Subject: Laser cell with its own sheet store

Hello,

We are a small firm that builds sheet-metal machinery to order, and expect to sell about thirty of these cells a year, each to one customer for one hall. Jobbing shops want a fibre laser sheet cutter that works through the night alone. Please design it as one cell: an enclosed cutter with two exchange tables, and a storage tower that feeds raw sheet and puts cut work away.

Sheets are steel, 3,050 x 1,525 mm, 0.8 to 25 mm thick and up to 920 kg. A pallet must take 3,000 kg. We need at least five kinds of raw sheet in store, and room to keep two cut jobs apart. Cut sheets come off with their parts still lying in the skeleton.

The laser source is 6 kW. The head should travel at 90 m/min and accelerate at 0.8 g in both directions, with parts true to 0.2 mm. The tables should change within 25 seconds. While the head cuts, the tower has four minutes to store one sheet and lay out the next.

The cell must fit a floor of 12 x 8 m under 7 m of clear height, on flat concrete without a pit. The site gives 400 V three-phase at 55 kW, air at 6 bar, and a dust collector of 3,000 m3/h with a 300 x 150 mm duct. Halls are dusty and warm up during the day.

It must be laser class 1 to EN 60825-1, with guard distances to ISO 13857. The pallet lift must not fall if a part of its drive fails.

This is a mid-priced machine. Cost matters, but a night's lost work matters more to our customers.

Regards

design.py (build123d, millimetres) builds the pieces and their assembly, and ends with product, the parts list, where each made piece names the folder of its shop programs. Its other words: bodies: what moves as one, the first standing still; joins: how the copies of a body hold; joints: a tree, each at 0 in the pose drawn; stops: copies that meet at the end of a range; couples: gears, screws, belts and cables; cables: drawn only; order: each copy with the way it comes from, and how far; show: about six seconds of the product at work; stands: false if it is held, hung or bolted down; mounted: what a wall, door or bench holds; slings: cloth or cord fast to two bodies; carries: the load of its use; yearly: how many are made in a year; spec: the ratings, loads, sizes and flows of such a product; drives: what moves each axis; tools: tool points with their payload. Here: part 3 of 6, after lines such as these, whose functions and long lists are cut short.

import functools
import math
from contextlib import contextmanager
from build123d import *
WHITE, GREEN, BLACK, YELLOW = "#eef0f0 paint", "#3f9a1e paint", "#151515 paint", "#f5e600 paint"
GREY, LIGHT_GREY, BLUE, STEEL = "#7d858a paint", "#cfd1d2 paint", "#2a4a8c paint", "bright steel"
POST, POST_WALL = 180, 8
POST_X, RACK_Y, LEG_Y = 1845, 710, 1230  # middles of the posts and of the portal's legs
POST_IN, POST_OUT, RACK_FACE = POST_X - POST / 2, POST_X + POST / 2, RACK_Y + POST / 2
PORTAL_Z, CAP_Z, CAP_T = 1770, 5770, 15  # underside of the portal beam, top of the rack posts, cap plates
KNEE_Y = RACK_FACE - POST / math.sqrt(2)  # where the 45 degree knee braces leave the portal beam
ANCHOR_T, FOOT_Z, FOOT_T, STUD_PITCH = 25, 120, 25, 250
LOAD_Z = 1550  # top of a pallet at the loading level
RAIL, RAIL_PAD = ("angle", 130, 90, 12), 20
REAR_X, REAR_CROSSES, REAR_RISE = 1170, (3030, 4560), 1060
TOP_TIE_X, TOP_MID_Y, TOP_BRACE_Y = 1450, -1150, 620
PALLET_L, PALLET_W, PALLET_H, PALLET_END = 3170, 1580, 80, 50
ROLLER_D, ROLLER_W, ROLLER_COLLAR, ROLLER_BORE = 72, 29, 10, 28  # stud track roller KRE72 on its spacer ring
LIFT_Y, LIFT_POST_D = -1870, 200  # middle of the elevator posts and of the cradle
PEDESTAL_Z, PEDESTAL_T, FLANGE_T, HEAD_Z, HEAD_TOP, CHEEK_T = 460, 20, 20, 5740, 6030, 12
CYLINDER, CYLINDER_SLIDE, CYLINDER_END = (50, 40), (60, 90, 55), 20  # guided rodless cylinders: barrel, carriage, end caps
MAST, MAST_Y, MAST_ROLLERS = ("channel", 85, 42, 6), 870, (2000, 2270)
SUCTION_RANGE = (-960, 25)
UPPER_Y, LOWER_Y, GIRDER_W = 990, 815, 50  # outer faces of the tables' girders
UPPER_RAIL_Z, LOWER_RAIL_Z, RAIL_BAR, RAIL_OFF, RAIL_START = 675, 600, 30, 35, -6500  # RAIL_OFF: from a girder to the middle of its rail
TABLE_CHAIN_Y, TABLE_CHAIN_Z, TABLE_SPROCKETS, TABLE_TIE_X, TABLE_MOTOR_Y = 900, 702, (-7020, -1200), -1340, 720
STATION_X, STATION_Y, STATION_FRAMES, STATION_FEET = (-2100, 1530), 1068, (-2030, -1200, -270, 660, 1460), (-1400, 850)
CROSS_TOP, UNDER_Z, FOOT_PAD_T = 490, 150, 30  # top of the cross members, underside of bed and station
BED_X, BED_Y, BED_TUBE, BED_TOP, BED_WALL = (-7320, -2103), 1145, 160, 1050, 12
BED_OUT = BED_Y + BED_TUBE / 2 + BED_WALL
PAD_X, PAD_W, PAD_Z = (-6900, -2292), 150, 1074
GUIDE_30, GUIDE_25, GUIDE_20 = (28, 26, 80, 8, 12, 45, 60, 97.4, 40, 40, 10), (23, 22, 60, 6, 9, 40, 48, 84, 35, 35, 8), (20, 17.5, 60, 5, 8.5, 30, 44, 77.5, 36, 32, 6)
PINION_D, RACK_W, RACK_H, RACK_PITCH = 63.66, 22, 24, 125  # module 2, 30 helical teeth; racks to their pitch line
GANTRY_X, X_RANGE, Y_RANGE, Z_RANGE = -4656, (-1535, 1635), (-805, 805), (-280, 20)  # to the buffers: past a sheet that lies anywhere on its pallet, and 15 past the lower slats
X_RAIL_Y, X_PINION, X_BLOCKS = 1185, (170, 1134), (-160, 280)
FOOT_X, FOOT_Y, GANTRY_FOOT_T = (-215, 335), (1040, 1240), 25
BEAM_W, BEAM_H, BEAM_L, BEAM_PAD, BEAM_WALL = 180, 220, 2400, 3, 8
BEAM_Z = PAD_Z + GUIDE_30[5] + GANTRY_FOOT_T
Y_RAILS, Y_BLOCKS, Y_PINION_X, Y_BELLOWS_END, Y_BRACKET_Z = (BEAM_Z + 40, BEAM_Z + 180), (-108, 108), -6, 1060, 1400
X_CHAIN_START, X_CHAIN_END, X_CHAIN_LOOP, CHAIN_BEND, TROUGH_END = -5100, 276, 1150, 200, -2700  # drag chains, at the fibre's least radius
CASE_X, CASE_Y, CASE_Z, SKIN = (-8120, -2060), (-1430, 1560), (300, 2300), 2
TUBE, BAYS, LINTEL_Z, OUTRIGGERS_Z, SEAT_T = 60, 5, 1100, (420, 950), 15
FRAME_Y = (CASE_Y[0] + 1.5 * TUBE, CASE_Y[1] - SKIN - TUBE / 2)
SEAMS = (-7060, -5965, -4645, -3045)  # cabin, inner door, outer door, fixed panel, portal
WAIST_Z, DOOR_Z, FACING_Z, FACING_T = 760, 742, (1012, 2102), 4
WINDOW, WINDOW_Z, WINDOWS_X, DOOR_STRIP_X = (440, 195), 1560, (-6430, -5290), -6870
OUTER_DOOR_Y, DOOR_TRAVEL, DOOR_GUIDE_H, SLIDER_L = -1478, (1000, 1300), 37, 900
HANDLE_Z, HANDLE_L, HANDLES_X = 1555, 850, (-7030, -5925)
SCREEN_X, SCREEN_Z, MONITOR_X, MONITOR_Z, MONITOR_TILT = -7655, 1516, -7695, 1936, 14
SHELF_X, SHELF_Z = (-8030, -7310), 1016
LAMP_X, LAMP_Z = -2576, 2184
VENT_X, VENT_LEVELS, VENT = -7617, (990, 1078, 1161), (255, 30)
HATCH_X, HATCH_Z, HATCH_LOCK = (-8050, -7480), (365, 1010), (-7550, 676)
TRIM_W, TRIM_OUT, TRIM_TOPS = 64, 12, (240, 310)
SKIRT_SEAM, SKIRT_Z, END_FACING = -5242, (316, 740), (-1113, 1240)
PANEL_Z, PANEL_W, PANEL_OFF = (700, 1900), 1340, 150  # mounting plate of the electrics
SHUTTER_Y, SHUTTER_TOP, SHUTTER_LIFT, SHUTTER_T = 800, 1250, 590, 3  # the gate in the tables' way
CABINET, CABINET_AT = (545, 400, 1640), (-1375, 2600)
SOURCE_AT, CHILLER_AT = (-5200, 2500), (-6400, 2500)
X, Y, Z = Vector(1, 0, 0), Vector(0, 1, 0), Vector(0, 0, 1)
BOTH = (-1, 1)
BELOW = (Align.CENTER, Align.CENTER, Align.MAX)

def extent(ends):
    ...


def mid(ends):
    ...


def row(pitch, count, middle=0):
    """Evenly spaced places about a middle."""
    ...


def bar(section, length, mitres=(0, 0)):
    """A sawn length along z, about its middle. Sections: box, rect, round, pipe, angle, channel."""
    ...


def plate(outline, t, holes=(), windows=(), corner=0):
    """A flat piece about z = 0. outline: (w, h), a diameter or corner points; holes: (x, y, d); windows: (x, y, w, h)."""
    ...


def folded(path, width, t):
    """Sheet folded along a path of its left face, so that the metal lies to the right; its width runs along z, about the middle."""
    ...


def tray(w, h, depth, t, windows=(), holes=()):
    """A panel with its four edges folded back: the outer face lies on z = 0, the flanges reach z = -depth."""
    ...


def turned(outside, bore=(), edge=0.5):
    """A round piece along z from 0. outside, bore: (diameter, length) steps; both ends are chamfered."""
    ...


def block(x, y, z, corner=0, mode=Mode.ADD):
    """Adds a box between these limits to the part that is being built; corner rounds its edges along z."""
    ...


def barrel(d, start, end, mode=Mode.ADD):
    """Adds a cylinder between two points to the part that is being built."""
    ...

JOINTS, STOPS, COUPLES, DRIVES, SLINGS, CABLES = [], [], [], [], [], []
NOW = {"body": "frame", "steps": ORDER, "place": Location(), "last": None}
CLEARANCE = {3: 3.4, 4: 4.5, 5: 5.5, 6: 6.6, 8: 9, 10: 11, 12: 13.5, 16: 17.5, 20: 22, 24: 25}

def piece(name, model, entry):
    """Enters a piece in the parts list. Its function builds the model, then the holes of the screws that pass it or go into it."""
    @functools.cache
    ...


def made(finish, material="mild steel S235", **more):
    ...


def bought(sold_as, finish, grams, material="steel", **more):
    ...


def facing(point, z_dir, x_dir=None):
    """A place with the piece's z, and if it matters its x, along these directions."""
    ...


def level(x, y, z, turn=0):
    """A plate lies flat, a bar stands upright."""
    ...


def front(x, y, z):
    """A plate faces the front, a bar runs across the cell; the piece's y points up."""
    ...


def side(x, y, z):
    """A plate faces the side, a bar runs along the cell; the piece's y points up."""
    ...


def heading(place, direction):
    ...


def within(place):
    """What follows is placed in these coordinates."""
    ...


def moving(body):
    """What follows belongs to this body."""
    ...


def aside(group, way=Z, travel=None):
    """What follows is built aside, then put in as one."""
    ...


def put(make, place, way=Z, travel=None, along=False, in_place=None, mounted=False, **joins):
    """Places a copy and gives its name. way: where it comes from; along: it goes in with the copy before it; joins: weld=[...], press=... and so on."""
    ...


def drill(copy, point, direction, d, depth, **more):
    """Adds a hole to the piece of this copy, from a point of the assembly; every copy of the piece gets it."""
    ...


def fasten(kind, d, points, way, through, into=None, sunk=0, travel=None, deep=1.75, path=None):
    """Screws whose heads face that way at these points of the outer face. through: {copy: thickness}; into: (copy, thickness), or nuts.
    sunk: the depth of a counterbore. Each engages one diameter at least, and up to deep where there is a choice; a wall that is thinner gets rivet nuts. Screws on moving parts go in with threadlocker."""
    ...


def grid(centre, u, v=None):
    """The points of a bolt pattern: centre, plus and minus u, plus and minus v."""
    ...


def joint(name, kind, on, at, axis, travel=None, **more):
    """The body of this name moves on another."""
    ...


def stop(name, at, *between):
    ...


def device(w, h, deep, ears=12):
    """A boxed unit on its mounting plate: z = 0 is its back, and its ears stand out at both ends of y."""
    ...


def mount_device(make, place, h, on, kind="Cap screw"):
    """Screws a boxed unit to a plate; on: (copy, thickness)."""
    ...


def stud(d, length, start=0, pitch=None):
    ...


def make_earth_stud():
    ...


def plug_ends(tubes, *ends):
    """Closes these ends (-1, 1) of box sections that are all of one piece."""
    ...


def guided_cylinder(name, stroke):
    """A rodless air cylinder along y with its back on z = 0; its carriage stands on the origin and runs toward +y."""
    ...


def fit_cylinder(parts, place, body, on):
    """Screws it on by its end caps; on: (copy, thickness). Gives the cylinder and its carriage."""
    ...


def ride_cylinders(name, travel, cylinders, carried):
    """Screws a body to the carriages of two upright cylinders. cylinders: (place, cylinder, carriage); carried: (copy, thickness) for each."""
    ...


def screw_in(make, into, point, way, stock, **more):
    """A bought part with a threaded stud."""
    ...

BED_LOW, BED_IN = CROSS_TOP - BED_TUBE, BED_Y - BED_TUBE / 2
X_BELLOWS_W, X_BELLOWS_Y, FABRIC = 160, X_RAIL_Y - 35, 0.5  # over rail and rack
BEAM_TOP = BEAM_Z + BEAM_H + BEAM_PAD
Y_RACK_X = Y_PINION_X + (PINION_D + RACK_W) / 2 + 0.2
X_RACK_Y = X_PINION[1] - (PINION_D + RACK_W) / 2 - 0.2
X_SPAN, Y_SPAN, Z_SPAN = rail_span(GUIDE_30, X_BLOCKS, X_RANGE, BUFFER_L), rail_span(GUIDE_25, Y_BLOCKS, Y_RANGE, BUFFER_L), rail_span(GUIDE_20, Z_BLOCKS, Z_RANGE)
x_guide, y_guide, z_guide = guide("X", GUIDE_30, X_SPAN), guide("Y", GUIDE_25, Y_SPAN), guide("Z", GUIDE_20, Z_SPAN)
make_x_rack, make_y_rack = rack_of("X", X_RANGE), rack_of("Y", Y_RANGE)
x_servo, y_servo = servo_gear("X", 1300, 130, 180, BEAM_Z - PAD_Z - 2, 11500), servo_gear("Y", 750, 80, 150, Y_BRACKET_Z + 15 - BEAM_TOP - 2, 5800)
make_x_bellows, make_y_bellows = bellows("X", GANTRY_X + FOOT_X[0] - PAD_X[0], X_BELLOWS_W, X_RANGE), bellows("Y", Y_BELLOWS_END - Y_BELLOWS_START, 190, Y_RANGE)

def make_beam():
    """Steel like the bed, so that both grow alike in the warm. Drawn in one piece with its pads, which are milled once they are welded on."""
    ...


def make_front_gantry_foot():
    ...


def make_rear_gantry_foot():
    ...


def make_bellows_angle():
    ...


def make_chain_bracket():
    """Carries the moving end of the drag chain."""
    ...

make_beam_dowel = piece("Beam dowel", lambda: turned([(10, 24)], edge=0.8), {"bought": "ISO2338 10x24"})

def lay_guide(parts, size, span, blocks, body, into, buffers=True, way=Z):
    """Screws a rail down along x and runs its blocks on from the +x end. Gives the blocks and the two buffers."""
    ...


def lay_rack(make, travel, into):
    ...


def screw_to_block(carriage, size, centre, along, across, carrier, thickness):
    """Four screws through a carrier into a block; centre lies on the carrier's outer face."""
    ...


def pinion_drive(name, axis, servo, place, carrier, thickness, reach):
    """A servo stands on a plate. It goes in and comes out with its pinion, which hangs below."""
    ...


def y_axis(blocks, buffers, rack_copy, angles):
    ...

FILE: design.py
def gantry(base):
    face, foot_z = -BEAM_W / 2 - BEAM_PAD, BEAM_Z - GANTRY_FOOT_T
    with within(Pos(GANTRY_X, 0, 0)):
        guides, racks = [], []
        for s, pad in zip(BOTH, base["pads"]):
            with within(Pos(0, s * X_RAIL_Y, PAD_Z)):
                guides.append(lay_guide(x_guide, GUIDE_30, X_SPAN, X_BLOCKS, "X", (pad, PAD_Z - BED_TOP)))
            with within(Pos(X_PINION[0], s * X_RACK_Y, PAD_Z)):
                racks.append(lay_rack(make_x_rack, X_RANGE, (pad, PAD_Z - BED_TOP)))
        with moving("X"):
            with aside("gantry"):
                beam = put(make_beam, front(0, 0, BEAM_Z))
                feet, drives = [], []
                for s, make, name in zip(BOTH, (make_front_gantry_foot, make_rear_gantry_foot), ("front X pinion", "rear X pinion")):
                    feet.append(put(make, side(mid(FOOT_X), s * mid(FOOT_Y), BEAM_Z - GANTRY_FOOT_T / 2), -Z))
                    fasten("Cap screw", 8, grid((0, s * (BEAM_L / 2 - 80), foot_z), X * 55, Y * 55), -Z, {feet[-1]: GANTRY_FOOT_T}, (beam, BEAM_WALL), sunk=9)
                    for point in grid((0, s * (BEAM_L / 2 - 80), BEAM_Z), X * 55):  # they keep the beam square
                        drill(feet[-1], point - Z * GANTRY_FOOT_T, Z, 10, GANTRY_FOOT_T, reamed=True)
                        drill(beam, point, Z, 10.02, BEAM_WALL, reamed=True)
                        put(make_beam_dowel, Location(point - Z * 12), -Z, 45, press=feet[-1])
                    drives.append((name, *pinion_drive(name, "X", x_servo, Pos(X_PINION[0], s * X_PINION[1], BEAM_Z), feet[-1], GANTRY_FOOT_T, BEAM_Z - PAD_Z - 2)))
                y_guides = []
                for z in Y_RAILS:
                    with within(facing((face, 0, z), -X, Y)):
                        y_guides.append(lay_guide(y_guide, GUIDE_25, Y_SPAN, Y_BLOCKS, "Y", (beam, BEAM_WALL + BEAM_PAD)))
                with within(level(Y_RACK_X, 0, BEAM_TOP, 90)):
                    y_rack = lay_rack(make_y_rack, Y_RANGE, (beam, BEAM_WALL + BEAM_PAD))
                angles = [put(make_bellows_angle, facing((face, s * Y_BELLOWS_END, sum(Y_RAILS) / 2), -Z * s, -X), -X) for s in BOTH]
                for s, angle in zip(BOTH, angles):
                    fasten("Cap screw", 6, [(face - 5, s * (Y_BELLOWS_END + 24), z) for z in Y_RAILS], -X, {angle: 5}, (beam, BEAM_WALL + BEAM_PAD))
            for s, foot, (blocks, _) in zip(BOTH, feet, guides):
                for x, carriage in zip(X_BLOCKS, blocks):
                    screw_to_block(carriage, GUIDE_30, (x, s * X_RAIL_Y, BEAM_Z), X, Y, foot, GANTRY_FOOT_T)
            head = y_axis(y_guides[0][0] + y_guides[1][0], y_guides[0][1], y_rack, angles)
            for (s, t), end in base["ends"].items():
                cover = put(make_x_bellows, level(FOOT_X[t > 0], s * X_BELLOWS_Y, BEAM_Z - 36, 90 - 90 * t), glue=[end, feet[s > 0]])
                SLINGS.append([cover, "frame", "X"])
        joint("X", "slide", "frame", (0, 0, PAD_Z), X, X_RANGE)
    for end, carriage, buffer in zip(X_RANGE, *guides[0]):
        stop("X", end, carriage, buffer)
    for s, (name, by, pinion), rack_copy in zip(BOTH, drives, racks):
        COUPLES.append({"follows": name, "drive": "X", "ratio": -s * 360 / math.pi / PINION_D, "between": [pinion, rack_copy], "unit": True})
    DRIVES.append({"joint": "X", "by": drives[0][1], "rated": 2470, "peak": 6900, "speed": 1667})
    return head, beam


def chain_bracket(beam):
    with moving("X"), within(Pos(GANTRY_X, 0, BEAM_Z + BEAM_H)):
        bracket = put(make_chain_bracket, Pos(0, 0, 5))
        for point in grid((X_CHAIN_END + 25, TROUGH_Y, 10), Y * 20):
            drill(bracket, point, -Z, CLEARANCE[6], 10)
        fasten("Cap screw", 8, grid((-45, BEAM_L / 2 - 35, 10), Y * 18), Z, {bracket: 10}, (beam, BEAM_WALL), deep=2)


# ================================================================ enclosure and electrics: pieces

FRAME_BOX, FRAME_FACE = ("box", TUBE, TUBE, 3), FRAME_Y[0] - TUBE / 2
CASE_L, CASE_MIDDLE, CASE_H, CASE_MID_Z = CASE_X[1] - CASE_X[0], sum(CASE_X) / 2, CASE_Z[1] - CASE_Z[0], sum(CASE_Z) / 2
CORNERS_X = (CASE_X[0] + SKIN + TUBE / 2, CASE_X[1] - SKIN - TUBE / 2)
BAY, ROOF_Z, WALL_W = CASE_L / BAYS, CASE_Z[1] - SKIN, CASE_Y[1] - FRAME_FACE
RAFTERS_X = (CORNERS_X[0], *row(BAY, BAYS - 1, CASE_MIDDLE), CORNERS_X[1])
FRONT_POSTS_X = (CORNERS_X[0], SEAMS[0] - TUBE / 2, SEAMS[3] + TUBE / 2, CORNERS_X[1])
RAFTER_L, REAR_POST_L = FRAME_Y[1] - FRAME_Y[0] - TUBE, ROOF_Z - CASE_Z[0] - 2 * TUBE
WALL_MIDDLE, ROOF_W = (FRAME_FACE + CASE_Y[1]) / 2, CASE_Y[1] - FRAME_FACE - TUBE - 2
LUG_L, LUG_LEVELS = FRAME_FACE - CASE_Y[0] - SKIN, (CASE_Z[0] + 30, CASE_MID_Z, CASE_Z[1] - 120)
CABIN_X, PORTAL_X, FIXED_X = (CASE_X[0], SEAMS[0]), (SEAMS[3], CASE_X[1]), (SEAMS[2], SEAMS[3] - 2)
INNER_X, OUTER_X = (SEAMS[0] + 3, SEAMS[1] + 25), (SEAMS[1], SEAMS[2] + 20)  # each door laps over its neighbour
DOOR_H, DOOR_MID_Z = CASE_Z[1] - DOOR_Z, (CASE_Z[1] + DOOR_Z) / 2
OUTER_Z = (WAIST_Z - TUBE / 2 - DOOR_GUIDE_H - SKIN, CASE_Z[1] + DOOR_GUIDE_H + SKIN)
FLOOR_X, TROUGH_X = (CASE_X[0], BED_X[0] - 20), (RAFTERS_X[1] - 40, TROUGH_END)
OPENING = (WINDOW[0] - 40, WINDOW[1] - 40)
TROUGH_Y = (BED_OUT + FRAME_Y[1] - TUBE / 2) / 2 + 10
PANEL_FACE, PANEL_Y = CORNERS_X[0] + TUBE / 2 + PANEL_OFF, (FRAME_FACE + WALL_MIDDLE + TUBE / 2) / 2
BOX_BACK, BOX_Z = PANEL_FACE + 3 + LUG_L + SKIN, (CASE_Z[0] + TUBE, ROOF_Z - TUBE)  # the electrics' cabinet fills a bay of the left wall
GLANDS = [(u, -680) for u in (-600, -460, -240, -110, -20, 90, 200, 340, 460)] + [(u, 680) for u in (-520, 160, 320, 465)]  # in its back, as places on the plate
GATE_Y = STATION_Y + 4
CABLE_HOLE, WELLS_X, WELLS_Y, LINK_HOLE = 70, -150, (950, 1100, 1250), (1369, 434)  # cable entries in the cabin's floor and the end wall
DOOR_Y, LEFT_Y = (FRAME_Y[0] + 8, WALL_MIDDLE - 1), (WALL_MIDDLE + 1, CASE_Y[1] - SKIN)  # the left wall's door and sheet
GAS_AT, VALVES_AT, OILER_AT = (1150, 1500), (500, 1000), (-1120, 820)  # on the left sheet, and on the cabinet's back behind the hatch
SHUTTER_X, SHUTTER_LOW, SHUTTER_SWITCH = CORNERS_X[1] - TUBE / 2 - CYLINDER_SLIDE[2], CROSS_TOP + 2, (CORNERS_X[1] - TUBE / 2, 1000, LINTEL_Z)
MAIN_SWITCH, DOOR_VENTS, FAN = (-520, 400), 780, 250  # on the electrics plate; above and below the middle of its door
FRAME_EARTH, DOOR_EARTH = (BOX_BACK - SKIN, 0, 480), (CASE_X[0] + SKIN, -1150, 480)
DOOR_SWITCHES = ((SEAMS[0] + 70, FRAME_FACE + 15, CASE_Z[1] - TUBE), (SEAMS[1] + 85, FRAME_Y[0], CASE_Z[1]))  # under and on the header


@made(WHITE)
def make_door_header():
    return bar(FRAME_BOX, extent(CORNERS_X) - TUBE)


@made(WHITE)
def make_door_sill():
    return bar(FRAME_BOX, SEAMS[3] - SEAMS[0])


@made(WHITE)
def make_door_mullion():
    return bar(FRAME_BOX, CASE_Z[1] - WAIST_Z - 1.5 * TUBE)


@made(WHITE)
def make_cabin_sill():
    return bar(FRAME_BOX, FRONT_POSTS_X[1] - FRONT_POSTS_X[0] - TUBE)


@made(WHITE)
def make_front_stud():
    return bar(FRAME_BOX, CASE_H - TUBE)


@made(WHITE)
def make_wall_stud():
    return bar(FRAME_BOX, REAR_POST_L)


@made(WHITE)
def make_front_corner_stud():
    return bar(FRAME_BOX, CASE_H)


@made(WHITE)
def make_rear_corner_stud():
    return bar(FRAME_BOX, CASE_H - SKIN)


@made(WHITE)
def make_rear_frame_rail():
    return bar(FRAME_BOX, extent(CORNERS_X) - TUBE)


@made(WHITE)
def make_rafter():
    return bar(FRAME_BOX, RAFTER_L)


@made(WHITE)
def make_front_outrigger():
    return bar(FRAME_BOX, -FRAME_FACE - TUBE - BED_OUT - SEAT_T)


@made(WHITE)
def make_rear_outrigger():
    return bar(FRAME_BOX, FRAME_Y[1] - TUBE / 2 - BED_OUT - SEAT_T)


@made(WHITE)
def make_outrigger_plate():
    return plate((TUBE, 130), SEAT_T, corner=5)


@made(WHITE)
def make_panel_lug():
    return bar(("rect", 25, 25), LUG_L)


@made(WHITE)
def make_shutter_stud():
    return bar(FRAME_BOX, ROOF_Z - LINTEL_Z - 1.5 * TUBE)


@made(WHITE)
def make_electrics_box():
    """Welded shut at its corners and into the frame, it keeps fume, sparks and light from the switchgear and from the vents in its door."""
    return tray(WALL_MIDDLE - FRAME_Y[0] - TUBE, extent(BOX_Z), BOX_BACK - CASE_X[0] - SKIN, SKIN, holes=[(-u, mid(PANEL_Z) + v - mid(BOX_Z), CABLE_HOLE) for u, v in GLANDS])


@made(BLACK)
def make_shutter():
    """It closes the tables' way while the beam is on. Its notches pass the rails and the chain, and end under the lower cutting plane."""
    inner, outer, shoulder = BED_IN - 5, BED_OUT + 3, BED_TOP + 2
    half = [(LOWER_Y + 8, SHUTTER_LOW), (LOWER_Y + 8, LOWER_RAIL_Z + 3), (TABLE_CHAIN_Y - 15, LOWER_RAIL_Z + 3), (TABLE_CHAIN_Y - 15, TABLE_CHAIN_Z + 70), (TABLE_CHAIN_Y + 15, TABLE_CHAIN_Z + 70),
            (TABLE_CHAIN_Y + 15, SHUTTER_LOW), (BED_IN - 62, SHUTTER_LOW), (BED_IN - 62, UPPER_RAIL_Z + 3), (inner, UPPER_RAIL_Z + 3), (inner, shoulder), (outer, shoulder), (outer, SHUTTER_TOP)]
    other = [*half[:2], (TABLE_CHAIN_Y + 15, LOWER_RAIL_Z + 3), *half[5:]]  # the front has no chain
    return plate(half + [(-y, z) for y, z in reversed(other)], SHUTTER_T)


shutter_cylinder = guided_cylinder("Shutter", SHUTTER_LIFT)


@made(WHITE)
def make_chain_trough():
    return folded([(70, 60), (70, 0), (-70, 0), (-70, 60)], extent(TROUGH_X) / 3, SKIN)


@made(WHITE)
def make_roof_sheet():
    return plate((BAY - 2, ROOF_W), SKIN)


@made(WHITE)
def make_rear_sheet():
    return plate((BAY - 2, CASE_H - SKIN), SKIN)


@made(WHITE)
def make_left_sheet():
    """The gas valves hang on it, away from switchgear and oil."""
    return plate((extent(LEFT_Y), CASE_H - SKIN), SKIN)


def vents(off):
    """Slots too narrow for a finger: the way in at the fan, and the way out above."""
    return [(0, z, FAN - 20, 8) for s in BOTH for z in row(16, 14, s * off)]


@made(WHITE)
def make_electrics_door():
    return plate((extent(DOOR_Y), CASE_H - SKIN), SKIN, holes=[(PANEL_Y - MAIN_SWITCH[0] - mid(DOOR_Y), mid(PANEL_Z) + MAIN_SWITCH[1] - CASE_MID_Z + 1, 40)], windows=vents(DOOR_VENTS))


@bought("steel cabinet hinge 76 x 100, 180 degrees, cranked by 2", "zinc steel", 230)
def make_door_hinge():
    """The leaf at -x lies on the frame, the other on the door. Drawn in one piece"""
    with BuildPart() as part:
        block((-30, 0), (-50, 50), (-SKIN, 1))
        block((2, 46), (-50, 50), (0, 3))
        barrel(12, (0, -50, 6.5), (0, 50, 6.5))
    return part.part


@made(WHITE)
def make_right_sheet():
    """Its two legs close the wall on both sides of the station."""
    rear, low, lintel = CASE_Y[1] - SKIN, CASE_Z[0], LINTEL_Z - TUBE / 2
    outline = [(FRAME_FACE, low), (-GATE_Y, low), (-GATE_Y, lintel), (GATE_Y, lintel), (GATE_Y, low), (rear, low), (rear, ROOF_Z), (FRAME_FACE, ROOF_Z)]
    return plate(outline, SKIN, holes=[(*LINK_HOLE, CABLE_HOLE)])


REAR_FLOOR_X, REAR_FLOOR_Y = (FLOOR_X[1], CASE_X[1] - SKIN), (BED_OUT - 10, CASE_Y[1] - SKIN)


@made(WHITE)
def make_rear_floor():
    """Three of them close the slot between bed and rear wall."""
    return plate((extent(REAR_FLOOR_X) / 3 - 2, extent(REAR_FLOOR_Y)), SKIN)

@made(WHITE)
def make_cabin_floor():
    return plate((extent(FLOOR_X), WALL_W), SKIN, holes=[(WELLS_X, y, CABLE_HOLE) for y in WELLS_Y])


@made(WHITE)
def make_cabin_front():
    hatch = (mid(HATCH_X) - mid(CABIN_X), mid(HATCH_Z) - CASE_MID_Z, extent(HATCH_X) - 100, extent(HATCH_Z) - 100)
    return tray(extent(CABIN_X), CASE_H, TUBE, SKIN, windows=[hatch], holes=[(x - mid(CABIN_X), z - CASE_MID_Z, 40) for x, z in ((SCREEN_X, SCREEN_Z), (MONITOR_X, MONITOR_Z))])


@made(WHITE)
def make_portal_front():
    return tray(extent(PORTAL_X), CASE_H, TUBE, SKIN, holes=[(LAMP_X - mid(PORTAL_X), LAMP_Z - 50 - CASE_MID_Z, 20)])


@made(WHITE)
def make_fixed_panel():
    return tray(extent(FIXED_X), DOOR_H, TUBE, SKIN)


@made(WHITE)
def make_service_hatch():
    return plate((extent(HATCH_X), extent(HATCH_Z)), SKIN, holes=[(HATCH_LOCK[0] - mid(HATCH_X), HATCH_LOCK[1] - mid(HATCH_Z), 16.2)], corner=4)


@made(WHITE)
def make_keyboard_shelf():
    return folded([(0, 36), (0, 0), (-140, 0), (-140, 14)], extent(SHELF_X), SKIN)


def edge_trim(bottom, top):
    high = CASE_H + TRIM_OUT + 3
    with BuildPart() as part:
        with BuildSketch() as outline:
            with BuildLine():
                Polyline((0, 0), (bottom, 0), (bottom, TRIM_W), (TRIM_W, TRIM_W), (TRIM_W, high - TRIM_W), (top, high - TRIM_W), (top, high), (0, high), close=True)
            make_face()
            fillet(outline.vertices().group_by(Axis.X)[1], 15)
            fillet(outline.vertices().group_by(Axis.X)[0], 45)
        extrude(amount=FACING_T / 2, both=True)
    return part.part


@made(BLACK)
def make_left_edge_trim():
    return edge_trim(extent(CABIN_X) + TRIM_OUT, TRIM_TOPS[0] + TRIM_OUT)


@made(BLACK)
def make_right_edge_trim():
    return edge_trim(extent(PORTAL_X) + TRIM_OUT, TRIM_TOPS[1] + TRIM_OUT)


SKIRTS_X = ((SEAMS[0] + 2, SKIRT_SEAM - 2), (SKIRT_SEAM + 2, SEAMS[3] - 2))


def skirt(ends):
    return folded([(FRAME_FACE + TUBE + BED_OUT + 1, extent(SKIRT_Z)), (0, extent(SKIRT_Z)), (0, 0)], extent(ends), SKIN)


@made(LIGHT_GREY)
def make_left_skirt():
    return skirt(SKIRTS_X[0])


@made(LIGHT_GREY)
def make_right_skirt():
    return skirt(SKIRTS_X[1])


@made(WHITE)
def make_inner_door():
    return tray(extent(INNER_X), DOOR_H, 14, SKIN, windows=[(WINDOWS_X[0] - mid(INNER_X), WINDOW_Z - DOOR_MID_Z, *OPENING)])


@made(WHITE)
def make_outer_door():
    """It wraps over the roof and under the sill."""
    reach = FRAME_FACE + TUBE + 5 - OUTER_DOOR_Y
    with BuildPart() as part:
        add(folded([(reach, 0), (0, 0), (0, extent(OUTER_Z)), (reach, extent(OUTER_Z))], extent(OUTER_X), SKIN))
        with Locations((0, WINDOW_Z - OUTER_Z[0], WINDOWS_X[1] - mid(OUTER_X))):
            Box(3 * SKIN, OPENING[1], OPENING[0], mode=Mode.SUBTRACT)
    return part.part


@made(WHITE)
def make_door_stile():
    return bar(("box", 20, 40, 2), extent(OUTER_Z) - 10)


@bought("light-tight brush strip in a self-adhesive holder, 18 wide, trimmed to the door's facing", "black plastic", 600, "aluminium and horsehair")
def make_door_brush():
    """It closes the gap between the outer door's stile and the inner door, and is drawn pushed back where the facing and the screw heads pass"""
    deep = FRAME_FACE - DOOR_GUIDE_H - SKIN - (OUTER_DOOR_Y + SKIN + 40) - 0.5
    raised = ((WAIST_Z, WAIST_Z + 18), (FACING_Z[0] - 1, FACING_Z[1] + 1), (CASE_Z[1] - 50, CASE_Z[1] - 10))
    steps = [(deep - u, z) for low, high in raised for u, z in ((0, low), (FACING_T, low), (FACING_T, high), (0, high))]
    return plate([(0, DOOR_Z), (deep, DOOR_Z), *steps, (deep, CASE_Z[1]), (0, CASE_Z[1])], 18)


DARK = "#1c1c1e plastic"


def door_facing(ends, *inlays):
    """inlays: (x, width, height). Facings, windows and strips are stuck on with foam tape, which lets them grow in the warm."""
    return plate((extent(ends), extent(FACING_Z)), FACING_T, windows=[(x - mid(ends), WINDOW_Z - mid(FACING_Z), w + 1, h + 1) for x, w, h in inlays])


@made(DARK, "acrylic")
def make_inner_facing():
    return door_facing(INNER_X, (WINDOWS_X[0], *WINDOW), (DOOR_STRIP_X, *VENT[::-1]))


@made(DARK, "acrylic")
def make_outer_facing():
    return door_facing(OUTER_X, (WINDOWS_X[1], *WINDOW))


@made(DARK, "acrylic")
def make_fixed_facing():
    return door_facing(FIXED_X)


@made(DARK, "acrylic")
def make_end_facing():
    return plate((extent(END_FACING), ROOF_Z - LINTEL_Z - 60), FACING_T)


@made("#14511a plastic", "acrylic")
def make_window():
    """Cut from laser filter sheet for 1070 nm."""
    return plate(WINDOW, FACING_T)


@made("#2f7a1c plastic", "acrylic")
def make_cabin_strip():
    return plate(VENT, FACING_T, corner=5)


DOOR_GUIDE = "roller door guide, cut to length, with a stop at each end"


@bought(DOOR_GUIDE, "zinc steel", 3000)
def make_door_slider():
    with BuildPart() as part:
        block((-SLIDER_L / 2, SLIDER_L / 2), (-2.9, 20.9), (3.1, 18.9))
        block((-SLIDER_L / 2, SLIDER_L / 2), (2, 16), (18.9, DOOR_GUIDE_H))
    return part.part


def door_rail(name, travel):
    """A C rail along x; the origin lies under the middle of its slider with the door shut."""
    ends = (-SLIDER_L / 2, SLIDER_L / 2 + travel)

    def rail():
        with BuildPart() as part:
            block((ends[0] - 10, ends[1] + 10), (-24, 24), (0, 3))
            block((ends[0] - 10, ends[1] + 10), (-6, 24), (0, 22))
            block(ends, (-3, 21), (3, 19), mode=Mode.SUBTRACT)
            block(ends, (1.8, 16.2), (19, 22), mode=Mode.SUBTRACT)
        return part.part
    return piece(f"{name} rail", rail, {"bought": DOOR_GUIDE, "material": "steel", "finish": "zinc steel", "grams": round(2.2 * extent(ends))})


make_inner_door_rail, make_outer_door_rail = door_rail("Inner door", DOOR_TRAVEL[0]), door_rail("Outer door", DOOR_TRAVEL[1])


@bought("stainless bar handle 850, tapped M6", "stainless steel", 900, "stainless steel")
def make_door_handle():
    with BuildPart() as part:
        barrel(26, (0, -HANDLE_L / 2, 42), (0, HANDLE_L / 2, 42))
        barrel(22, (0, 3 - HANDLE_L / 2, 42), (0, HANDLE_L / 2 - 3, 42), Mode.SUBTRACT)
        for s in BOTH:
            barrel(16, (0, s * (HANDLE_L / 2 - 60), 0), (0, s * (HANDLE_L / 2 - 60), 42))
    return part.part


OPERATOR_PANEL = "operator panel with 24 inch touch screen and a row of six buttons, one of them a two-channel stop, 24 V"
CAMERA_MONITOR = "monitor 24 inch on a tilting wall mount, 24 V"


@bought(OPERATOR_PANEL, "#a9abb0 paint", 9000, "aluminium")
def make_operator_panel():
    with BuildPart() as part:
        block((-302, 302), (-239, 239), (0, 66), corner=8)
        for x in row(86, 6):
            barrel(30, (x, -186, 66), (x, -186, 74))
    return part.part


@bought(OPERATOR_PANEL, "#0c1238 plastic", 1600, "glass")
def make_touch_screen():
    return Pos(0, 49, 67.5) * plate((596, 372), 3, corner=5)


def monitor_plane():
    return Pos(0, 0, 60) * Rot(MONITOR_TILT, 0, 0)


@bought(CAMERA_MONITOR, "#222222 plastic", 3600, "ABS and glass")
def make_camera_monitor():
    return monitor_plane() * Pos(0, 0, 15) * plate((552, 322), 30, corner=6)


@bought(CAMERA_MONITOR, BLACK, 4500)
def make_monitor_mount():
    with BuildPart() as part:
        block((-200, 308), (-100, 112), (0, 18), corner=25)
        block((-50, 50), (-50, 50), (18, 90))
        split(bisect_by=Plane(monitor_plane()), keep=Keep.BOTTOM)
    return part.part


@bought("status lamp box, green, 24 V 5 W", GREEN, 1500, "polycarbonate")
def make_status_lamp():
    with BuildPart() as part:
        block((-115, 115), (-150, 150), (0, 40), corner=10)
    return part.part


def panel_unit(name, sold_as, finish, knob, high, hole, behind, make_body=None):
    """A unit for a round hole in 2 mm sheet: its head goes in from the front, and its body locks onto it behind."""
    def head():
        with BuildPart() as part:
            barrel(hole, (0, 0, -SKIN - 10), (0, 0, 0))
            barrel(hole + 7, (0, 0, 0), (0, 0, high / 2))
            barrel(knob, (0, 0, high / 2), (0, 0, high))
            fillet(part.edges().sort_by(Axis.Z)[-1], min(high / 2 - 1, knob / 4))
        return part.part

    def body():
        with BuildPart() as part:
            block((-0.7 * hole, 0.7 * hole), (-0.9 * hole, 0.9 * hole), (-SKIN - behind, -SKIN), corner=2)
            barrel(hole, (0, 0, -SKIN - 10), (0, 0, 0), Mode.SUBTRACT)
        return part.part
    entry = {"bought": sold_as, "material": "PA6 and zinc"}
    return piece(name, head, {**entry, "finish": finish, "grams": round(hole * high / 20 + 8)}), make_body or piece(f"{name} body", body, {**entry, "finish": "black plastic", "grams": round(hole * hole * behind / 450)})


stop_button = panel_unit("Stop button", "mushroom stop button, latching, 2 NC, 24 V", "#d8200f plastic", 42, 36, 22, 45)
red_button = panel_unit("Halt button", "flush button, 1 NO and 1 NC, 24 V", "#d8200f plastic", 24, 14, 22, 45)
green_button = panel_unit("Start button", "flush button, 1 NO and 1 NC, 24 V", "#2f9a2a plastic", 24, 14, 22, 45, red_button[1])
hatch_lock = panel_unit("Hatch lock", "quarter-turn lock 16", "black plastic", 18, 8, 16, 16)


def boxed(name, sold_as, size, finish="#3a3d42 plastic", density=0.7):
    """A bought unit in a case of (width, height, depth); gives its function and its height."""
    return piece(name, lambda: device(*size), {"bought": sold_as, "material": "PC-ABS and copper", "finish": finish, "grams": round(size[0] * size[1] * size[2] * density / 1000)}), size[1]


def main_switch(name, amps, reach):
    """Its knob stands out through the door, which is so far from the plate."""
    def model():
        with BuildPart() as part:
            add(device(120, 160, 90))
            barrel(12, (0, 0, 90), (0, 0, reach - 10))
            barrel(36, (0, 0, reach - 10), (0, 0, reach + 25))
        return part.part
    return piece(name, model, {"bought": f"main switch and breaker, 4 poles, 400 V {amps} A, with lockable door knob", "material": "PC-ABS and copper", "finish": "#3a3d42 plastic", "grams": 1500}), 160


cutter_switch, tower_switch = main_switch("Cutter switch", 125, PANEL_FACE - CASE_X[0]), main_switch("Tower switch", 63, CABINET[1] - LUG_L - 3)
breakers = boxed("Breakers", "row of branch circuit breakers, 400 V, 6 to 50 A, as fuses for each load", (126, 80, 75), "#d5d7d8 plastic", 1.2)
earth_bar = boxed("Earth bar", "earth terminal bar, 20 ways", (20, 200, 20), "brass", 3)
contactor = boxed("Contactor", "contactor 400 V 65 A, coil 24 V 6 W, with mirror contact", (55, 120, 120), density=1.1)
power_supply = boxed("Power supply", "rail power supply 400 V to 24 V 480 W", (85, 125, 128), "aluminium", 1.1)
safety_relay = boxed("Safety relay", "two-channel safety controller with eight inputs, instant and delayed outputs, 24 V 3 W", (45, 100, 115), "#f5d000 plastic")
servo_drive = boxed("Servo drive", "servo drive 400 V, 1.5 kW, 17 A peak, fieldbus, safe torque off, brake output", (70, 170, 180))
inverter = boxed("Inverter", "vector inverter 400 V 3 kW, 12 A peak, encoder input, braking chopper, safe torque off, brake output", (100, 190, 160))
hoist_drive_unit = boxed("Hoist drive", "servo drive 400 V 15 kW, 50 A peak, braking chopper, safe torque off, brake output", (180, 320, 200))
industrial_pc = boxed("Industrial PC", "industrial PC with cutting control and height controller, 24 V 60 W", (230, 180, 70), "aluminium")
tower_plc = boxed("Tower PLC", "PLC with 32 inputs and 16 outputs, 24 V 12 W", (200, 100, 75))
gas_valves = boxed("Gas valves", "cutting gas block with two solenoid valves and a proportional valve, 24 V 15 W, 25 bar", (220, 120, 90), "aluminium", 1.4)
oiler = boxed("Oiler", "automatic oiler 2 l, 24 V 20 W", (150, 230, 130), "clear", 0.5)
filter_fan = boxed("Filter fan", "filter fan 24 V 40 W, 230 m3/h", (FAN, FAN, 60), density=0.4)
door_switch = boxed("Door switch", "coded safety switch with a magnetic latch of 30 N, 2 channels, 24 V", (26, 60, 34), density=1.5)
relay_module = boxed("Relay module", "eight interposing relays, coils 24 V 9 mA, contacts 24 V 6 A", (130, 90, 60), "#2f6f3a plastic")
laser_interface = boxed("Laser interface", "fieldbus laser interface: emission enable, 50 kHz modulation, four outputs of 0 to 10 V, four alarm inputs, 24 V 5 W", (100, 110, 70))
valve_terminal = boxed("Valve terminal", "fieldbus valve terminal, four air valves and twelve inputs for reed switches, 6 bar, 24 V 8 W", (80, 180, 70), "aluminium", 1.2)
resistor = boxed("Braking resistor", "braking resistor 90 ohm, 2.7 kW for 30 s in 120, in a perforated guard, with thermal switch", (150, 350, 80), "zinc steel", 0.6)
console_screen = boxed("Console screen", "touch panel 10 inch, 24 V 10 W", (255, 185, 12), "#10142c plastic", 1.6)

BOARD, BOARD_AT = (160, 100), (400, 50)
RELAYS_AT, INTERFACE_AT = (460, -250), (90, -250)
CONTACTORS, SERVO_DRIVES = row(80, 3, -150), row(110, 4, -350)
BOARD_HOLES = [(s * x, y) for x, y in ((75, 45), (75, -45), (25, 45), (10, -45)) for s in BOTH]  # at the corners and beside the plugs


@bought("coded actuator with latch plate for a safety switch, self-adhesive", "#3a3d42 plastic", 35, "PBT")
def make_switch_actuator():
    return plate((60, 33), 12, corner=2)


@made("green plastic", "FR4")
def make_input_output_board():
    """Eight isolated inputs for NPN sensors and eight 24 V outputs of 125 mA, each of which works one relay coil of 9 mA."""
    with BuildPart() as part:
        block((-BOARD[0] / 2, BOARD[0] / 2), (-BOARD[1] / 2, BOARD[1] / 2), (0, 1.6))
    return part.part


@bought("brass board pillar M3, 10 high, male and female", "brass", 2, "brass", threads=stud(3, 5))
def make_board_pillar():
    with BuildPart() as part:
        barrel(3, (0, 0, -5), (0, 0, 0))
        with BuildSketch():
            RegularPolygon(2.75, 6, major_radius=False)
        extrude(amount=10)
    return part.part


@made("zinc steel", "galvanised steel DX51D")
def make_electrics_plate():
    return plate((PANEL_W, extent(PANEL_Z)), 3)


@bought("snap-in cable entry gland for a 70 mm hole, with grommet and strain relief", "black plastic", 10, "nylon")
def make_cable_gland():
    """Its barb snaps behind the sheet."""
    hole, behind = CABLE_HOLE / 2, -SKIN - 0.2
    with BuildPart() as part:
        with BuildSketch(Plane.XZ):
            Polygon((hole - 2, 2), (hole - 2, -8), (hole - 0.8, -8), (hole + 0.6, behind), (hole - 0.15, behind), (hole - 0.15, 0), (hole + 4, 0), (hole + 4, 2), align=None)
        revolve(axis=Axis.Z)
        with PolarLocations(hole, 8):
            Box(6, 2, 8, align=BELOW, mode=Mode.SUBTRACT)
    return part.part


@bought("open grommet for a 10 mm hole in a 3 mm wall", "black rubber", 1, "rubber")
def make_grommet():
    return turned([(10.7, 1.5), (10, 3), (14, 2)], [(6, 6.5)], 0).translate((0, 0, -4.5))


def floor_unit(w, deep, high):
    with BuildPart() as part:
        block((-w / 2, w / 2), (-deep / 2, deep / 2), (80, high), corner=20)
        for point in grid((0, 0, 0), X * (w / 2 - 70), Y * (deep / 2 - 70)):
            barrel(70, point, point + Z * 80)
    return part.part


@bought("fibre laser source 6 kW, 400 V 20 kW, water cooled, with 20 m fibre", LIGHT_GREY, 240000)
def make_laser_source():
    return floor_unit(560, 950, 900)


@bought("two-circuit water chiller, 400 V 7 kW", LIGHT_GREY, 220000)
def make_chiller():
    return floor_unit(650, 950, 1100)


# ================================================================ enclosure and electrics: assembly

def fit_panel_unit(parts, place):
    put(parts[0], place, heading(place, Z), 30)
    put(parts[1], place, heading(place, -Z), 15)


def hang(unit, place, sheet):
    """A boxed unit behind a sheet, with screws put in from outside into its back."""
    with within(place):
        copy = put(unit[0], Location())
        fasten("Button screw", 5, grid((0, 0, -SKIN), Y * (unit[1] / 2 - 7)), -Z, {sheet: SKIN}, (copy, 12))


def enclosure_frame(walls):
    top, low = ROOF_Z - TUBE / 2, CASE_Z[0] + TUBE / 2
    with aside("enclosure frame", Z, 2300):
        studs = [put(make_front_corner_stud, level(x, FRAME_Y[0], CASE_MID_Z)) if x in CORNERS_X else put(make_front_stud, level(x, FRAME_Y[0], CASE_MID_Z - TUBE / 2)) for x in FRONT_POSTS_X]
        header = put(make_door_header, side(CASE_MIDDLE, FRAME_Y[0], CASE_Z[1] - TUBE / 2), weld=studs)
        sill = put(make_door_sill, side((SEAMS[0] + SEAMS[3]) / 2, FRAME_Y[0], WAIST_Z), -Y, weld=studs[1:3])
        put(make_door_mullion, level(SEAMS[2] + TUBE / 2, FRAME_Y[0], (CASE_Z[1] + WAIST_Z - TUBE / 2) / 2), -Y, weld=[header, sill])
        cabin_sill = put(make_cabin_sill, side(mid(FRONT_POSTS_X), FRAME_Y[0], low), -Y, weld=studs[:2])
        rafters = [put(make_rafter, front(x, mid(FRAME_Y), top), weld=header) for x in RAFTERS_X[1:-1]]
        ends = {(k, z): put(make_rafter, front(CORNERS_X[k], mid(FRAME_Y), z), Y, weld=studs[-k]) for k, z in ((0, top), (1, top), (0, low), (1, LINTEL_Z))}
        corners = [put(make_rear_corner_stud, level(x, FRAME_Y[1], (top + low) / 2), Y, weld=[rail for (end, _), rail in ends.items() if end == k]) for k, x in enumerate(CORNERS_X)]
        rails = [put(make_rear_frame_rail, side(CASE_MIDDLE, FRAME_Y[1], z), Y, weld=on) for z, on in ((low, corners), (top, corners + rafters))]
        rear = [corners[0], *[put(make_wall_stud, level(x, FRAME_Y[1], (top + low) / 2), Y, weld=rails) for x in RAFTERS_X[1:-1]], corners[1]]
        rafters = [ends[0, top], *rafters, ends[1, top]]
        left = put(make_wall_stud, level(CORNERS_X[0], WALL_MIDDLE, (top + low) / 2, 90), -X, weld=[ends[0, top], ends[0, low]])
        box = put(make_electrics_box, side(BOX_BACK, PANEL_Y, mid(BOX_Z)), -X, 300, weld=[studs[0], left, ends[0, top], ends[0, low]])
        standoffs = [(point, put(make_panel_lug, side(*(point + X * (3 + LUG_L / 2))), -X, 300, weld=box)) for point in grid((PANEL_FACE, PANEL_Y, mid(PANEL_Z)), Y * (PANEL_W / 2 - 100), Z * 570)]
        shutter_studs = [put(make_shutter_stud, level(CORNERS_X[1], s * SHUTTER_Y, (top + LINTEL_Z) / 2), X, weld=[ends[1, top], ends[1, LINTEL_Z]]) for s in BOTH]
        put(make_earth_stud, facing(FRAME_EARTH, -X), -X, weld=box)
        plug_ends([studs[0], studs[-1]], 1)
        seats = []
        for s, make, posts, xs, face in ((-1, make_front_outrigger, studs[1:3], FRONT_POSTS_X[1:3], -FRAME_FACE - TUBE), (1, make_rear_outrigger, rear[1::3], RAFTERS_X[1::3], FRAME_Y[1] - TUBE / 2)):
            arms = [(x, z, put(make, front(x, s * (face + BED_OUT + SEAT_T) / 2, z), -Y * s, weld=post)) for x, post in zip(xs, posts) for z in OUTRIGGERS_Z]
            seats += [(s, x, z, put(make_outrigger_plate, front(x, s * (BED_OUT + SEAT_T / 2), z), -Y * s, weld=arm)) for x, z, arm in arms]
        troughs = []
        for x, carriers in zip(row(extent(TROUGH_X) / 3, 3, mid(TROUGH_X)), ([arms[1][2]], [], [arms[3][2]])):
            troughs.append(put(make_chain_trough, side(x, TROUGH_Y, OUTRIGGERS_Z[1] + TUBE / 2), weld=carriers + troughs[-1:]))
            NOW["last"] = None
        for point in grid((X_CHAIN_START + 25, TROUGH_Y, OUTRIGGERS_Z[1] + TUBE / 2), Y * 20):  # for the drag chain's fixed end
            drill(troughs[1], point, Z, CLEARANCE[6], SKIN)
        points = [(x, z, post) for x, post in zip(FRONT_POSTS_X, studs) for z in LUG_LEVELS]
        points += [(x, z, tube) for x in (FIXED_X[0] + 40, FIXED_X[1] - 40) for z, tube in ((WAIST_Z + 5, sill), (CASE_Z[1] - TUBE / 2, header))]
        lugs = {(x, z): put(make_panel_lug, front(x, FRAME_FACE - LUG_L / 2, z), -Y, weld=tube) for x, z, tube in points}
    for s, x, z, seat in seats:
        fasten("Cap screw", 10, grid((x, s * (BED_OUT + SEAT_T), z), Z * 48), Y * s, {seat: SEAT_T}, (walls[s > 0], BED_WALL))
    return {"studs": studs, "header": header, "sill": sill, "cabin sill": cabin_sill, "rafters": rafters, "ends": ends, "rails": rails, "rear": rear, "left": left, "lugs": lugs, "standoffs": standoffs,
            "box": box, "shutter studs": shutter_studs}


def cutter_electrics(frame):
    """The plate faces its door in the left wall; on it x runs to the front and y up."""
    hang(oiler, side(BOX_BACK, *OILER_AT), frame["box"])
    for u, v in GLANDS:
        put(make_cable_gland, side(BOX_BACK, PANEL_Y - u, mid(PANEL_Z) + v), X, 20, snap=frame["box"])
    with aside("electrics", -X, 300), within(facing((PANEL_FACE, PANEL_Y, mid(PANEL_Z)), -X, -Y)):
        sheet = put(make_electrics_plate, Pos(0, 0, -1.5))
        units = [(cutter_switch, *MAIN_SWITCH), (breakers, -370, 400), *[(contactor, x, 400) for x in CONTACTORS], (power_supply, 50, 400), (safety_relay, 160, 400), (industrial_pc, 400, 400),
                 (earth_bar, -640, 100), *[(servo_drive, x, 50) for x in SERVO_DRIVES], (inverter, -20, 50), (relay_module, *RELAYS_AT), (laser_interface, *INTERFACE_AT)]
        for (make, high), x, y in units:
            mount_device(make, Pos(x, y, 0), high, (sheet, 3))
        corners = [Vector(*BOARD_AT) + hole for hole in BOARD_HOLES]
        pillars = [screw_in(make_board_pillar, sheet, point, Z, 3) for point in corners]
        board = put(make_input_output_board, Pos(*BOARD_AT, 10))
        for point, pillar in zip(corners, pillars):
            fasten("Cap screw", 3, [point + Z * 11.6], Z, {board: 1.6}, (pillar, 7))
    for point, lug in frame["standoffs"]:
        fasten("Button screw", 6, [point], -X, {sheet: 3}, (lug, LUG_L))


def screw_sheet(sheet, out, tubes):
    """tubes: (point on the sheet's outer face, the tube behind it)."""
    for point, tube in tubes:
        fasten("Button screw", 5, [point], out, {sheet: SKIN}, (tube, 3))
    return sheet


def skin_sheet(make, place, out, tubes):
    return screw_sheet(put(make, place, out), out, tubes)


def skin(frame):
    inset = BAY / 2 - 16
    for k, x in enumerate(row(BAY, BAYS, CASE_MIDDLE)):
        roof_y = CASE_Y[1] - ROOF_W / 2
        skin_sheet(make_rear_sheet, front(x, CASE_Y[1] - SKIN / 2, CASE_MID_Z - 1), Y, [((x + s * inset, CASE_Y[1], CASE_MID_Z + z), frame["rear"][k + (s > 0)]) for s in BOTH for z in (-850, 850)])
        skin_sheet(make_roof_sheet, level(x, roof_y, ROOF_Z + SKIN / 2), Z, [((x + s * inset, mid(FRAME_Y) + y, CASE_Z[1]), frame["rafters"][k + (s > 0)]) for s in BOTH for y in (-1300, 1300)])
    place, inside = side(CASE_X[0] + SKIN / 2, mid(DOOR_Y), CASE_MID_Z - 1), CASE_X[0] + SKIN
    with aside("electrics door", -X):
        cover = put(make_electrics_door, place)
        for y in (DOOR_Y[0] + 65, DOOR_Y[1] - 50):
            put(make_door_stile, level(inside + 20, y, CASE_MID_Z, 90), X, weld=cover)
        put(make_earth_stud, facing(DOOR_EARTH, X), X, weld=cover)
        hang(filter_fan, place * Pos(0, -DOOR_VENTS, SKIN / 2), cover)
        handle = put(make_door_handle, facing((CASE_X[0], DOOR_Y[1] - 100, CASE_MID_Z - 200), -X, -Y), -X)
        fasten("Cap screw", 6, grid((inside, DOOR_Y[1] - 100, CASE_MID_Z - 200), Z * (HANDLE_L / 2 - 60)), X, {cover: SKIN}, (handle, 20))
    screw_sheet(cover, -X, [((CASE_X[0], DOOR_Y[1] - 15, z), frame["left"]) for z in row(1700, 2, CASE_MID_Z)])
    for z in row(700, 3, CASE_MID_Z):
        with within(facing((CASE_X[0], DOOR_Y[0] - 2, z), -X, Y)):
            hinge = put(make_door_hinge, Location())
            fasten("Button screw", 5, grid((-17, 0, 1), Y * 32), Z, {hinge: 3}, (frame["studs"][0], 3))
            fasten("Button screw", 5, grid((35, 0, 3), Y * 32), Z, {hinge: 3}, (cover, SKIN))
    with aside("left sheet", -X, 150):
        sheet = put(make_left_sheet, side(CASE_X[0] + SKIN / 2, mid(LEFT_Y), CASE_MID_Z - 1))
        hang(gas_valves, side(inside, *GAS_AT), sheet)
        hang(valve_terminal, side(inside, *VALVES_AT), sheet)
    screw_sheet(sheet, -X, [((CASE_X[0], y, CASE_MID_Z + z), post) for y, post, off in ((LEFT_Y[0] + 15, frame["left"], 850), (LEFT_Y[1] - 15, frame["rear"][0], 650)) for z in (-off, off)])
    top = ROOF_Z - TUBE / 2
    on_rails = [((CASE_X[1], mid(FRAME_Y) + y, z), frame["ends"][1, z]) for z in (top, LINTEL_Z) for y in (-1340, 1340)]
    on_studs = [((CASE_X[1], y, z), post) for y, post in zip(FRAME_Y, (frame["studs"][-1], frame["rear"][-1])) for z in (450, 950)]
    end = screw_sheet(put(make_right_sheet, side(CASE_X[1] - SKIN / 2, 0, 0), [X * 10, Z * 2100]), X, on_rails + on_studs)
    put(make_end_facing, side(CASE_X[1] + FACING_T / 2, mid(END_FACING), (ROOF_Z + LINTEL_Z) / 2 + 12), X, glue=end)
    put(make_cable_gland, side(CASE_X[1], *LINK_HOLE), X, 20, snap=end)
    under = CASE_Z[0] - SKIN
    floor = skin_sheet(make_cabin_floor, level(mid(FLOOR_X), WALL_MIDDLE, under + SKIN / 2), -Z, [((x, y, under), tube) for x in (FLOOR_X[0] + 150, FLOOR_X[1] - 40) for y, tube in zip(FRAME_Y, (frame["cabin sill"], frame["rails"][0]))])
    for y in WELLS_Y:
        put(make_cable_gland, facing((mid(FLOOR_X) + WELLS_X, WALL_MIDDLE + y, under), -Z, X), -Z, 20, snap=floor)
    for x in row(extent(REAR_FLOOR_X) / 3, 3, mid(REAR_FLOOR_X)):
        screw_sheet(put(make_rear_floor, level(x, mid(REAR_FLOOR_Y), under + SKIN / 2), Y, 350), -Z, [((x + u, FRAME_Y[1], under), frame["rails"][0]) for u in (-720, 250, 720)])
    return end


def shutter(frame):
    """Two cylinders inside the end wall lift it for the exchange of the tables; a coded switch frees the beam only when it is down."""
    places = [facing((CORNERS_X[1] - TUBE / 2, s * SHUTTER_Y, SHUTTER_TOP - 50), -X, -Y) for s in BOTH]
    cylinders = [(place, *fit_cylinder(shutter_cylinder, place, "shutter", (stud, 3))) for place, stud in zip(places, frame["shutter studs"])]
    mount_device(door_switch[0], facing(SHUTTER_SWITCH, -X, Z), door_switch[1], (frame["ends"][1, LINTEL_Z], 3))
    with moving("shutter"), aside("shutter", Z, 1900):
        gate = put(make_shutter, side(SHUTTER_X - SHUTTER_T / 2, 0, 0))
        put(make_switch_actuator, side(SHUTTER_X + 6, *SHUTTER_SWITCH[1:]), X, 20, glue=gate)
    ride_cylinders("shutter", (0, SHUTTER_LIFT), cylinders, [(gate, SHUTTER_T)] * 2)


def skirts(walls):
    for make, ends in zip((make_left_skirt, make_right_skirt), SKIRTS_X):
        sheet = put(make, side(mid(ends), -BED_OUT, SKIRT_Z[0]), -Y)
        fasten("Button screw", 5, [(x, -BED_OUT - SKIN, z) for x in (ends[0] + 60, ends[1] - 60) for z in (SKIRT_Z[0] + 50, SKIRT_Z[1] - 60)], -Y, {sheet: SKIN}, (walls[0], BED_WALL))


def front_panel(panel, trim, lugs, posts_x, corner_x):
    for (x, z), lug in lugs.items():
        if x in posts_x:
            layers = {trim: FACING_T, panel: SKIN} if x == corner_x or z == LUG_LEVELS[0] else {panel: SKIN}
            fasten("Button screw", 6, [(x, CASE_Y[0] + SKIN - sum(layers.values()), z)], -Y, layers, (lug, LUG_L))


def from_behind(unit, panel, centre, half_x, half_z):
    fasten("Cap screw", 6, grid((centre[0], CASE_Y[0] + SKIN, centre[1]), X * half_x, Z * half_z), Y, {panel: SKIN}, (unit, 16))


def fronts(frame):
    face, lugs = CASE_Y[0], frame["lugs"]
    with aside("cabin front", -Y, 300):
        cabin = put(make_cabin_front, front(mid(CABIN_X), face, CASE_MID_Z))
        for make, screen, centre, halves in ((make_operator_panel, make_touch_screen, (SCREEN_X, SCREEN_Z), (250, 190)), (make_monitor_mount, make_camera_monitor, (MONITOR_X, MONITOR_Z), (150, 70))):
            unit = put(make, front(centre[0], face, centre[1]), -Y)
            put(screen, front(centre[0], face, centre[1]), along=True, glue=unit if make is make_operator_panel else [])
            from_behind(unit, cabin, centre, *halves)
        shelf = put(make_keyboard_shelf, side(mid(SHELF_X), face, SHELF_Z), -Y)
        fasten("Button screw", 5, [(x, face - SKIN, SHELF_Z + 22) for x in row(320, 3, mid(SHELF_X))], -Y, {shelf: SKIN}, (cabin, SKIN))
        with aside("hatch", -Y):
            hatch = put(make_service_hatch, front(mid(HATCH_X), face - SKIN / 2, mid(HATCH_Z)))
            fit_panel_unit(hatch_lock, front(HATCH_LOCK[0], face - SKIN, HATCH_LOCK[1]))
        fasten("Button screw", 5, grid((mid(HATCH_X), face - SKIN, mid(HATCH_Z)), X * (extent(HATCH_X) / 2 - 25), Z * (extent(HATCH_Z) / 2 - 60)), -Y, {hatch: SKIN}, (cabin, SKIN))
        for z in VENT_LEVELS:
            put(make_cabin_strip, front(VENT_X, face - FACING_T / 2 - (SKIN if z < HATCH_Z[1] else 0), z), -Y, glue=hatch if z < HATCH_Z[1] else cabin)
    trim = put(make_left_edge_trim, front(CASE_X[0] - TRIM_OUT, face - FACING_T / 2, CASE_Z[0] - TRIM_OUT), -Y)
    front_panel(cabin, trim, lugs, FRONT_POSTS_X[:2], CORNERS_X[0])
    with aside("portal front", -Y):
        portal = put(make_portal_front, front(mid(PORTAL_X), face, CASE_MID_Z))
        from_behind(put(make_status_lamp, front(LAMP_X, face, LAMP_Z), -Y), portal, (LAMP_X, LAMP_Z - 50), 80, 70)
    trim = put(make_right_edge_trim, facing((CASE_X[1] + TRIM_OUT, face - FACING_T / 2, CASE_Z[0] - TRIM_OUT), Y, -X), -Y)
    front_panel(portal, trim, lugs, FRONT_POSTS_X[2:], CORNERS_X[1])
    with aside("fixed panel", -Y):
        panel = put(make_fixed_panel, front(mid(FIXED_X), face, DOOR_MID_Z))
        put(make_fixed_facing, front(mid(FIXED_X), face - FACING_T / 2, mid(FACING_Z)), -Y, glue=panel)
    for (x, z), lug in lugs.items():
        if x not in FRONT_POSTS_X:
            fasten("Button screw", 6, [(x, face, z)], -Y, {panel: SKIN}, (lug, LUG_L))
    return portal


def door(name, make_rail, travel, seats, make, place, make_facing, ends, face, k):
    """seats: (place of a guide, the tube that it is screwed to)."""
    sliders = []
    for seat, tube in seats:
        with within(seat):
            rail = put(make_rail, Location())
            with moving(name):
                sliders.append(put(make_door_slider, Location(), along=True))
            fasten("Button screw", 5, [(x, -15, 3) for x in row(450, 5, travel / 2)], Z, {rail: 3}, (tube, 3))
    with moving(name):
        with aside(name, -Y, 250):
            leaf = put(make, place)
            if k:
                stiles = [put(make_door_stile, level(x, face + SKIN + 20, mid(OUTER_Z)), Y, 200, weld=leaf) for x in (ends[0] + 10, ends[1] - 10)]
                put(make_door_brush, side(ends[0] + 10, face + SKIN + 40, 0), Y, 200, glue=stiles[0])
            x, y, z = Vector(DOOR_SWITCHES[k]) + X * door_switch[1] / 2  # with the door shut, the actuator lies on the switch's magnet
            put(make_switch_actuator, level(x + 30, y, OUTER_Z[1] - SKIN - 6) if k else level(x + 16.5, face + SKIN + 30, z - 28, 90), -Z if k else Y, 40, glue=leaf)
            dark = put(make_facing, front(mid(ends), face - FACING_T / 2, mid(FACING_Z)), -Y, glue=leaf)
            put(make_window, front(WINDOWS_X[k], face - FACING_T / 2, WINDOW_Z), -Y, glue=leaf)
            if not k:
                put(make_cabin_strip, front(DOOR_STRIP_X, face - FACING_T / 2, WINDOW_Z) * Rot(0, 0, 90), -Y, glue=leaf)
            handle = put(make_door_handle, front(HANDLES_X[k], face - FACING_T, HANDLE_Z), -Y)
            fasten("Cap screw", 6, grid((HANDLES_X[k], face + SKIN, HANDLE_Z), Z * (HANDLE_L / 2 - 60)), Y, {leaf: SKIN, dark: FACING_T}, (handle, 20))
        for (seat, _), slider in zip(seats, sliders):
            with within(seat):
                fasten("Button screw", 5, [(x, 9, DOOR_GUIDE_H + SKIN) for x in row(400, 3)], Z, {leaf: SKIN}, (slider, 15))
    joint(name, "slide", "frame", (mid(ends), FRAME_Y[0], WAIST_Z), X, (0, travel))
    for end in (0, travel):
        stop(name, end, sliders[-1], rail)


def enclosure(walls, beam):
    skirts(walls)
    frame = enclosure_frame(walls)
    chain_bracket(beam)
    cutter_electrics(frame)
    for s, point in zip(BOTH, DOOR_SWITCHES):
        mount_device(door_switch[0], facing(point, Z * s, Y), door_switch[1], (frame["header"], 3))
    passage = Vector(DOOR_SWITCHES[1]) - X * 65  # for the outer switch's lead
    drill(frame["header"], passage, -Z, 10, TUBE)
    for point, way in ((passage - Z * TUBE, -Z), (passage, Z)):
        put(make_grommet, facing(point, way), way, 5, snap=frame["header"])
    shutter(frame)
    end_wall = skin(frame)
    portal = fronts(frame)
    inner_y = FRAME_FACE - DOOR_GUIDE_H - SKIN
    door("inner door", make_inner_door_rail, DOOR_TRAVEL[0], [(front(mid(INNER_X), FRAME_FACE, WAIST_Z), frame["sill"]), (front(mid(INNER_X), FRAME_FACE, CASE_Z[1] - TUBE / 2), frame["header"])],
         make_inner_door, front(mid(INNER_X), inner_y, DOOR_MID_Z), make_inner_facing, INNER_X, inner_y, 0)
    door("outer door", make_outer_door_rail, DOOR_TRAVEL[1], [(facing((mid(OUTER_X), FRAME_Y[0], WAIST_Z - TUBE / 2), -Z, X), frame["sill"]), (level(mid(OUTER_X), FRAME_Y[0], CASE_Z[1]), frame["header"])],
         make_outer_door, side(mid(OUTER_X), OUTER_DOOR_Y, OUTER_Z[0]), make_outer_facing, OUTER_X, OUTER_DOOR_Y, 1)
    for make, at in ((make_laser_source, SOURCE_AT), (make_chiller, CHILLER_AT)):
        put(make, level(*at, 0), Y, mounted=True)
    return end_wall, portal

# ================================================================ tower: pieces

POST_TUBE = ("box", POST, POST, POST_WALL)
RACK_POST_L = CAP_Z - PORTAL_Z - POST
KNEE_L = (LEG_Y - KNEE_Y) * math.sqrt(2)
PORTAL_TIE_Z = LOAD_Z - PALLET_H - 60
MAST_Z = (MAST_ROLLERS[0] + SUCTION_RANGE[0] - ROLLER_D / 2 - RAIL_BAR, MAST_ROLLERS[1] + SUCTION_RANGE[1] + ROLLER_D / 2)

TOP_BRACE_ANGLE = math.degrees(math.atan2(TOP_BRACE_Y, POST_IN))
REAR_BRACE_ANGLE = math.degrees(math.atan2(REAR_RISE / 2, REAR_X - 50))
HEAD_BEAM_Y = LIFT_Y - LIFT_POST_D / 2 + 60
LIFT_POST_Z = PEDESTAL_Z + 2 * FLANGE_T
COMB_H, COMB_BAR, COMB_Y = 75, 100, 4 - RACK_FACE  # its front edge passes behind the pallets' pins
COMB_HANGER, HANGER_T, COMB_CARRIAGE = (120, 176), 12, 238  # the carriage lies so far under the top of the pallet above
TIE_FACE = POST_OUT + RAIL_PAD + CAP_T
TOWER_EARTH = (-POST_IN, LEG_Y - 40, 200)


@made(BLACK)
def make_anchor_plate():
    return plate((420, 420), ANCHOR_T, corner=15)


@made(BLACK)
def make_foot_plate():
    return plate((310, 310), FOOT_T, corner=15)


make_levelling_stud = piece("Levelling stud", lambda: turned([(20, 150)], edge=1).translate((0, 0, -150)), {"bought": "ROD M20x150"})


@made(WHITE)
def make_foot_gusset():
    return plate([(0, 0), (60, 0), (60, 20), (15, 200), (0, 200)], 10)
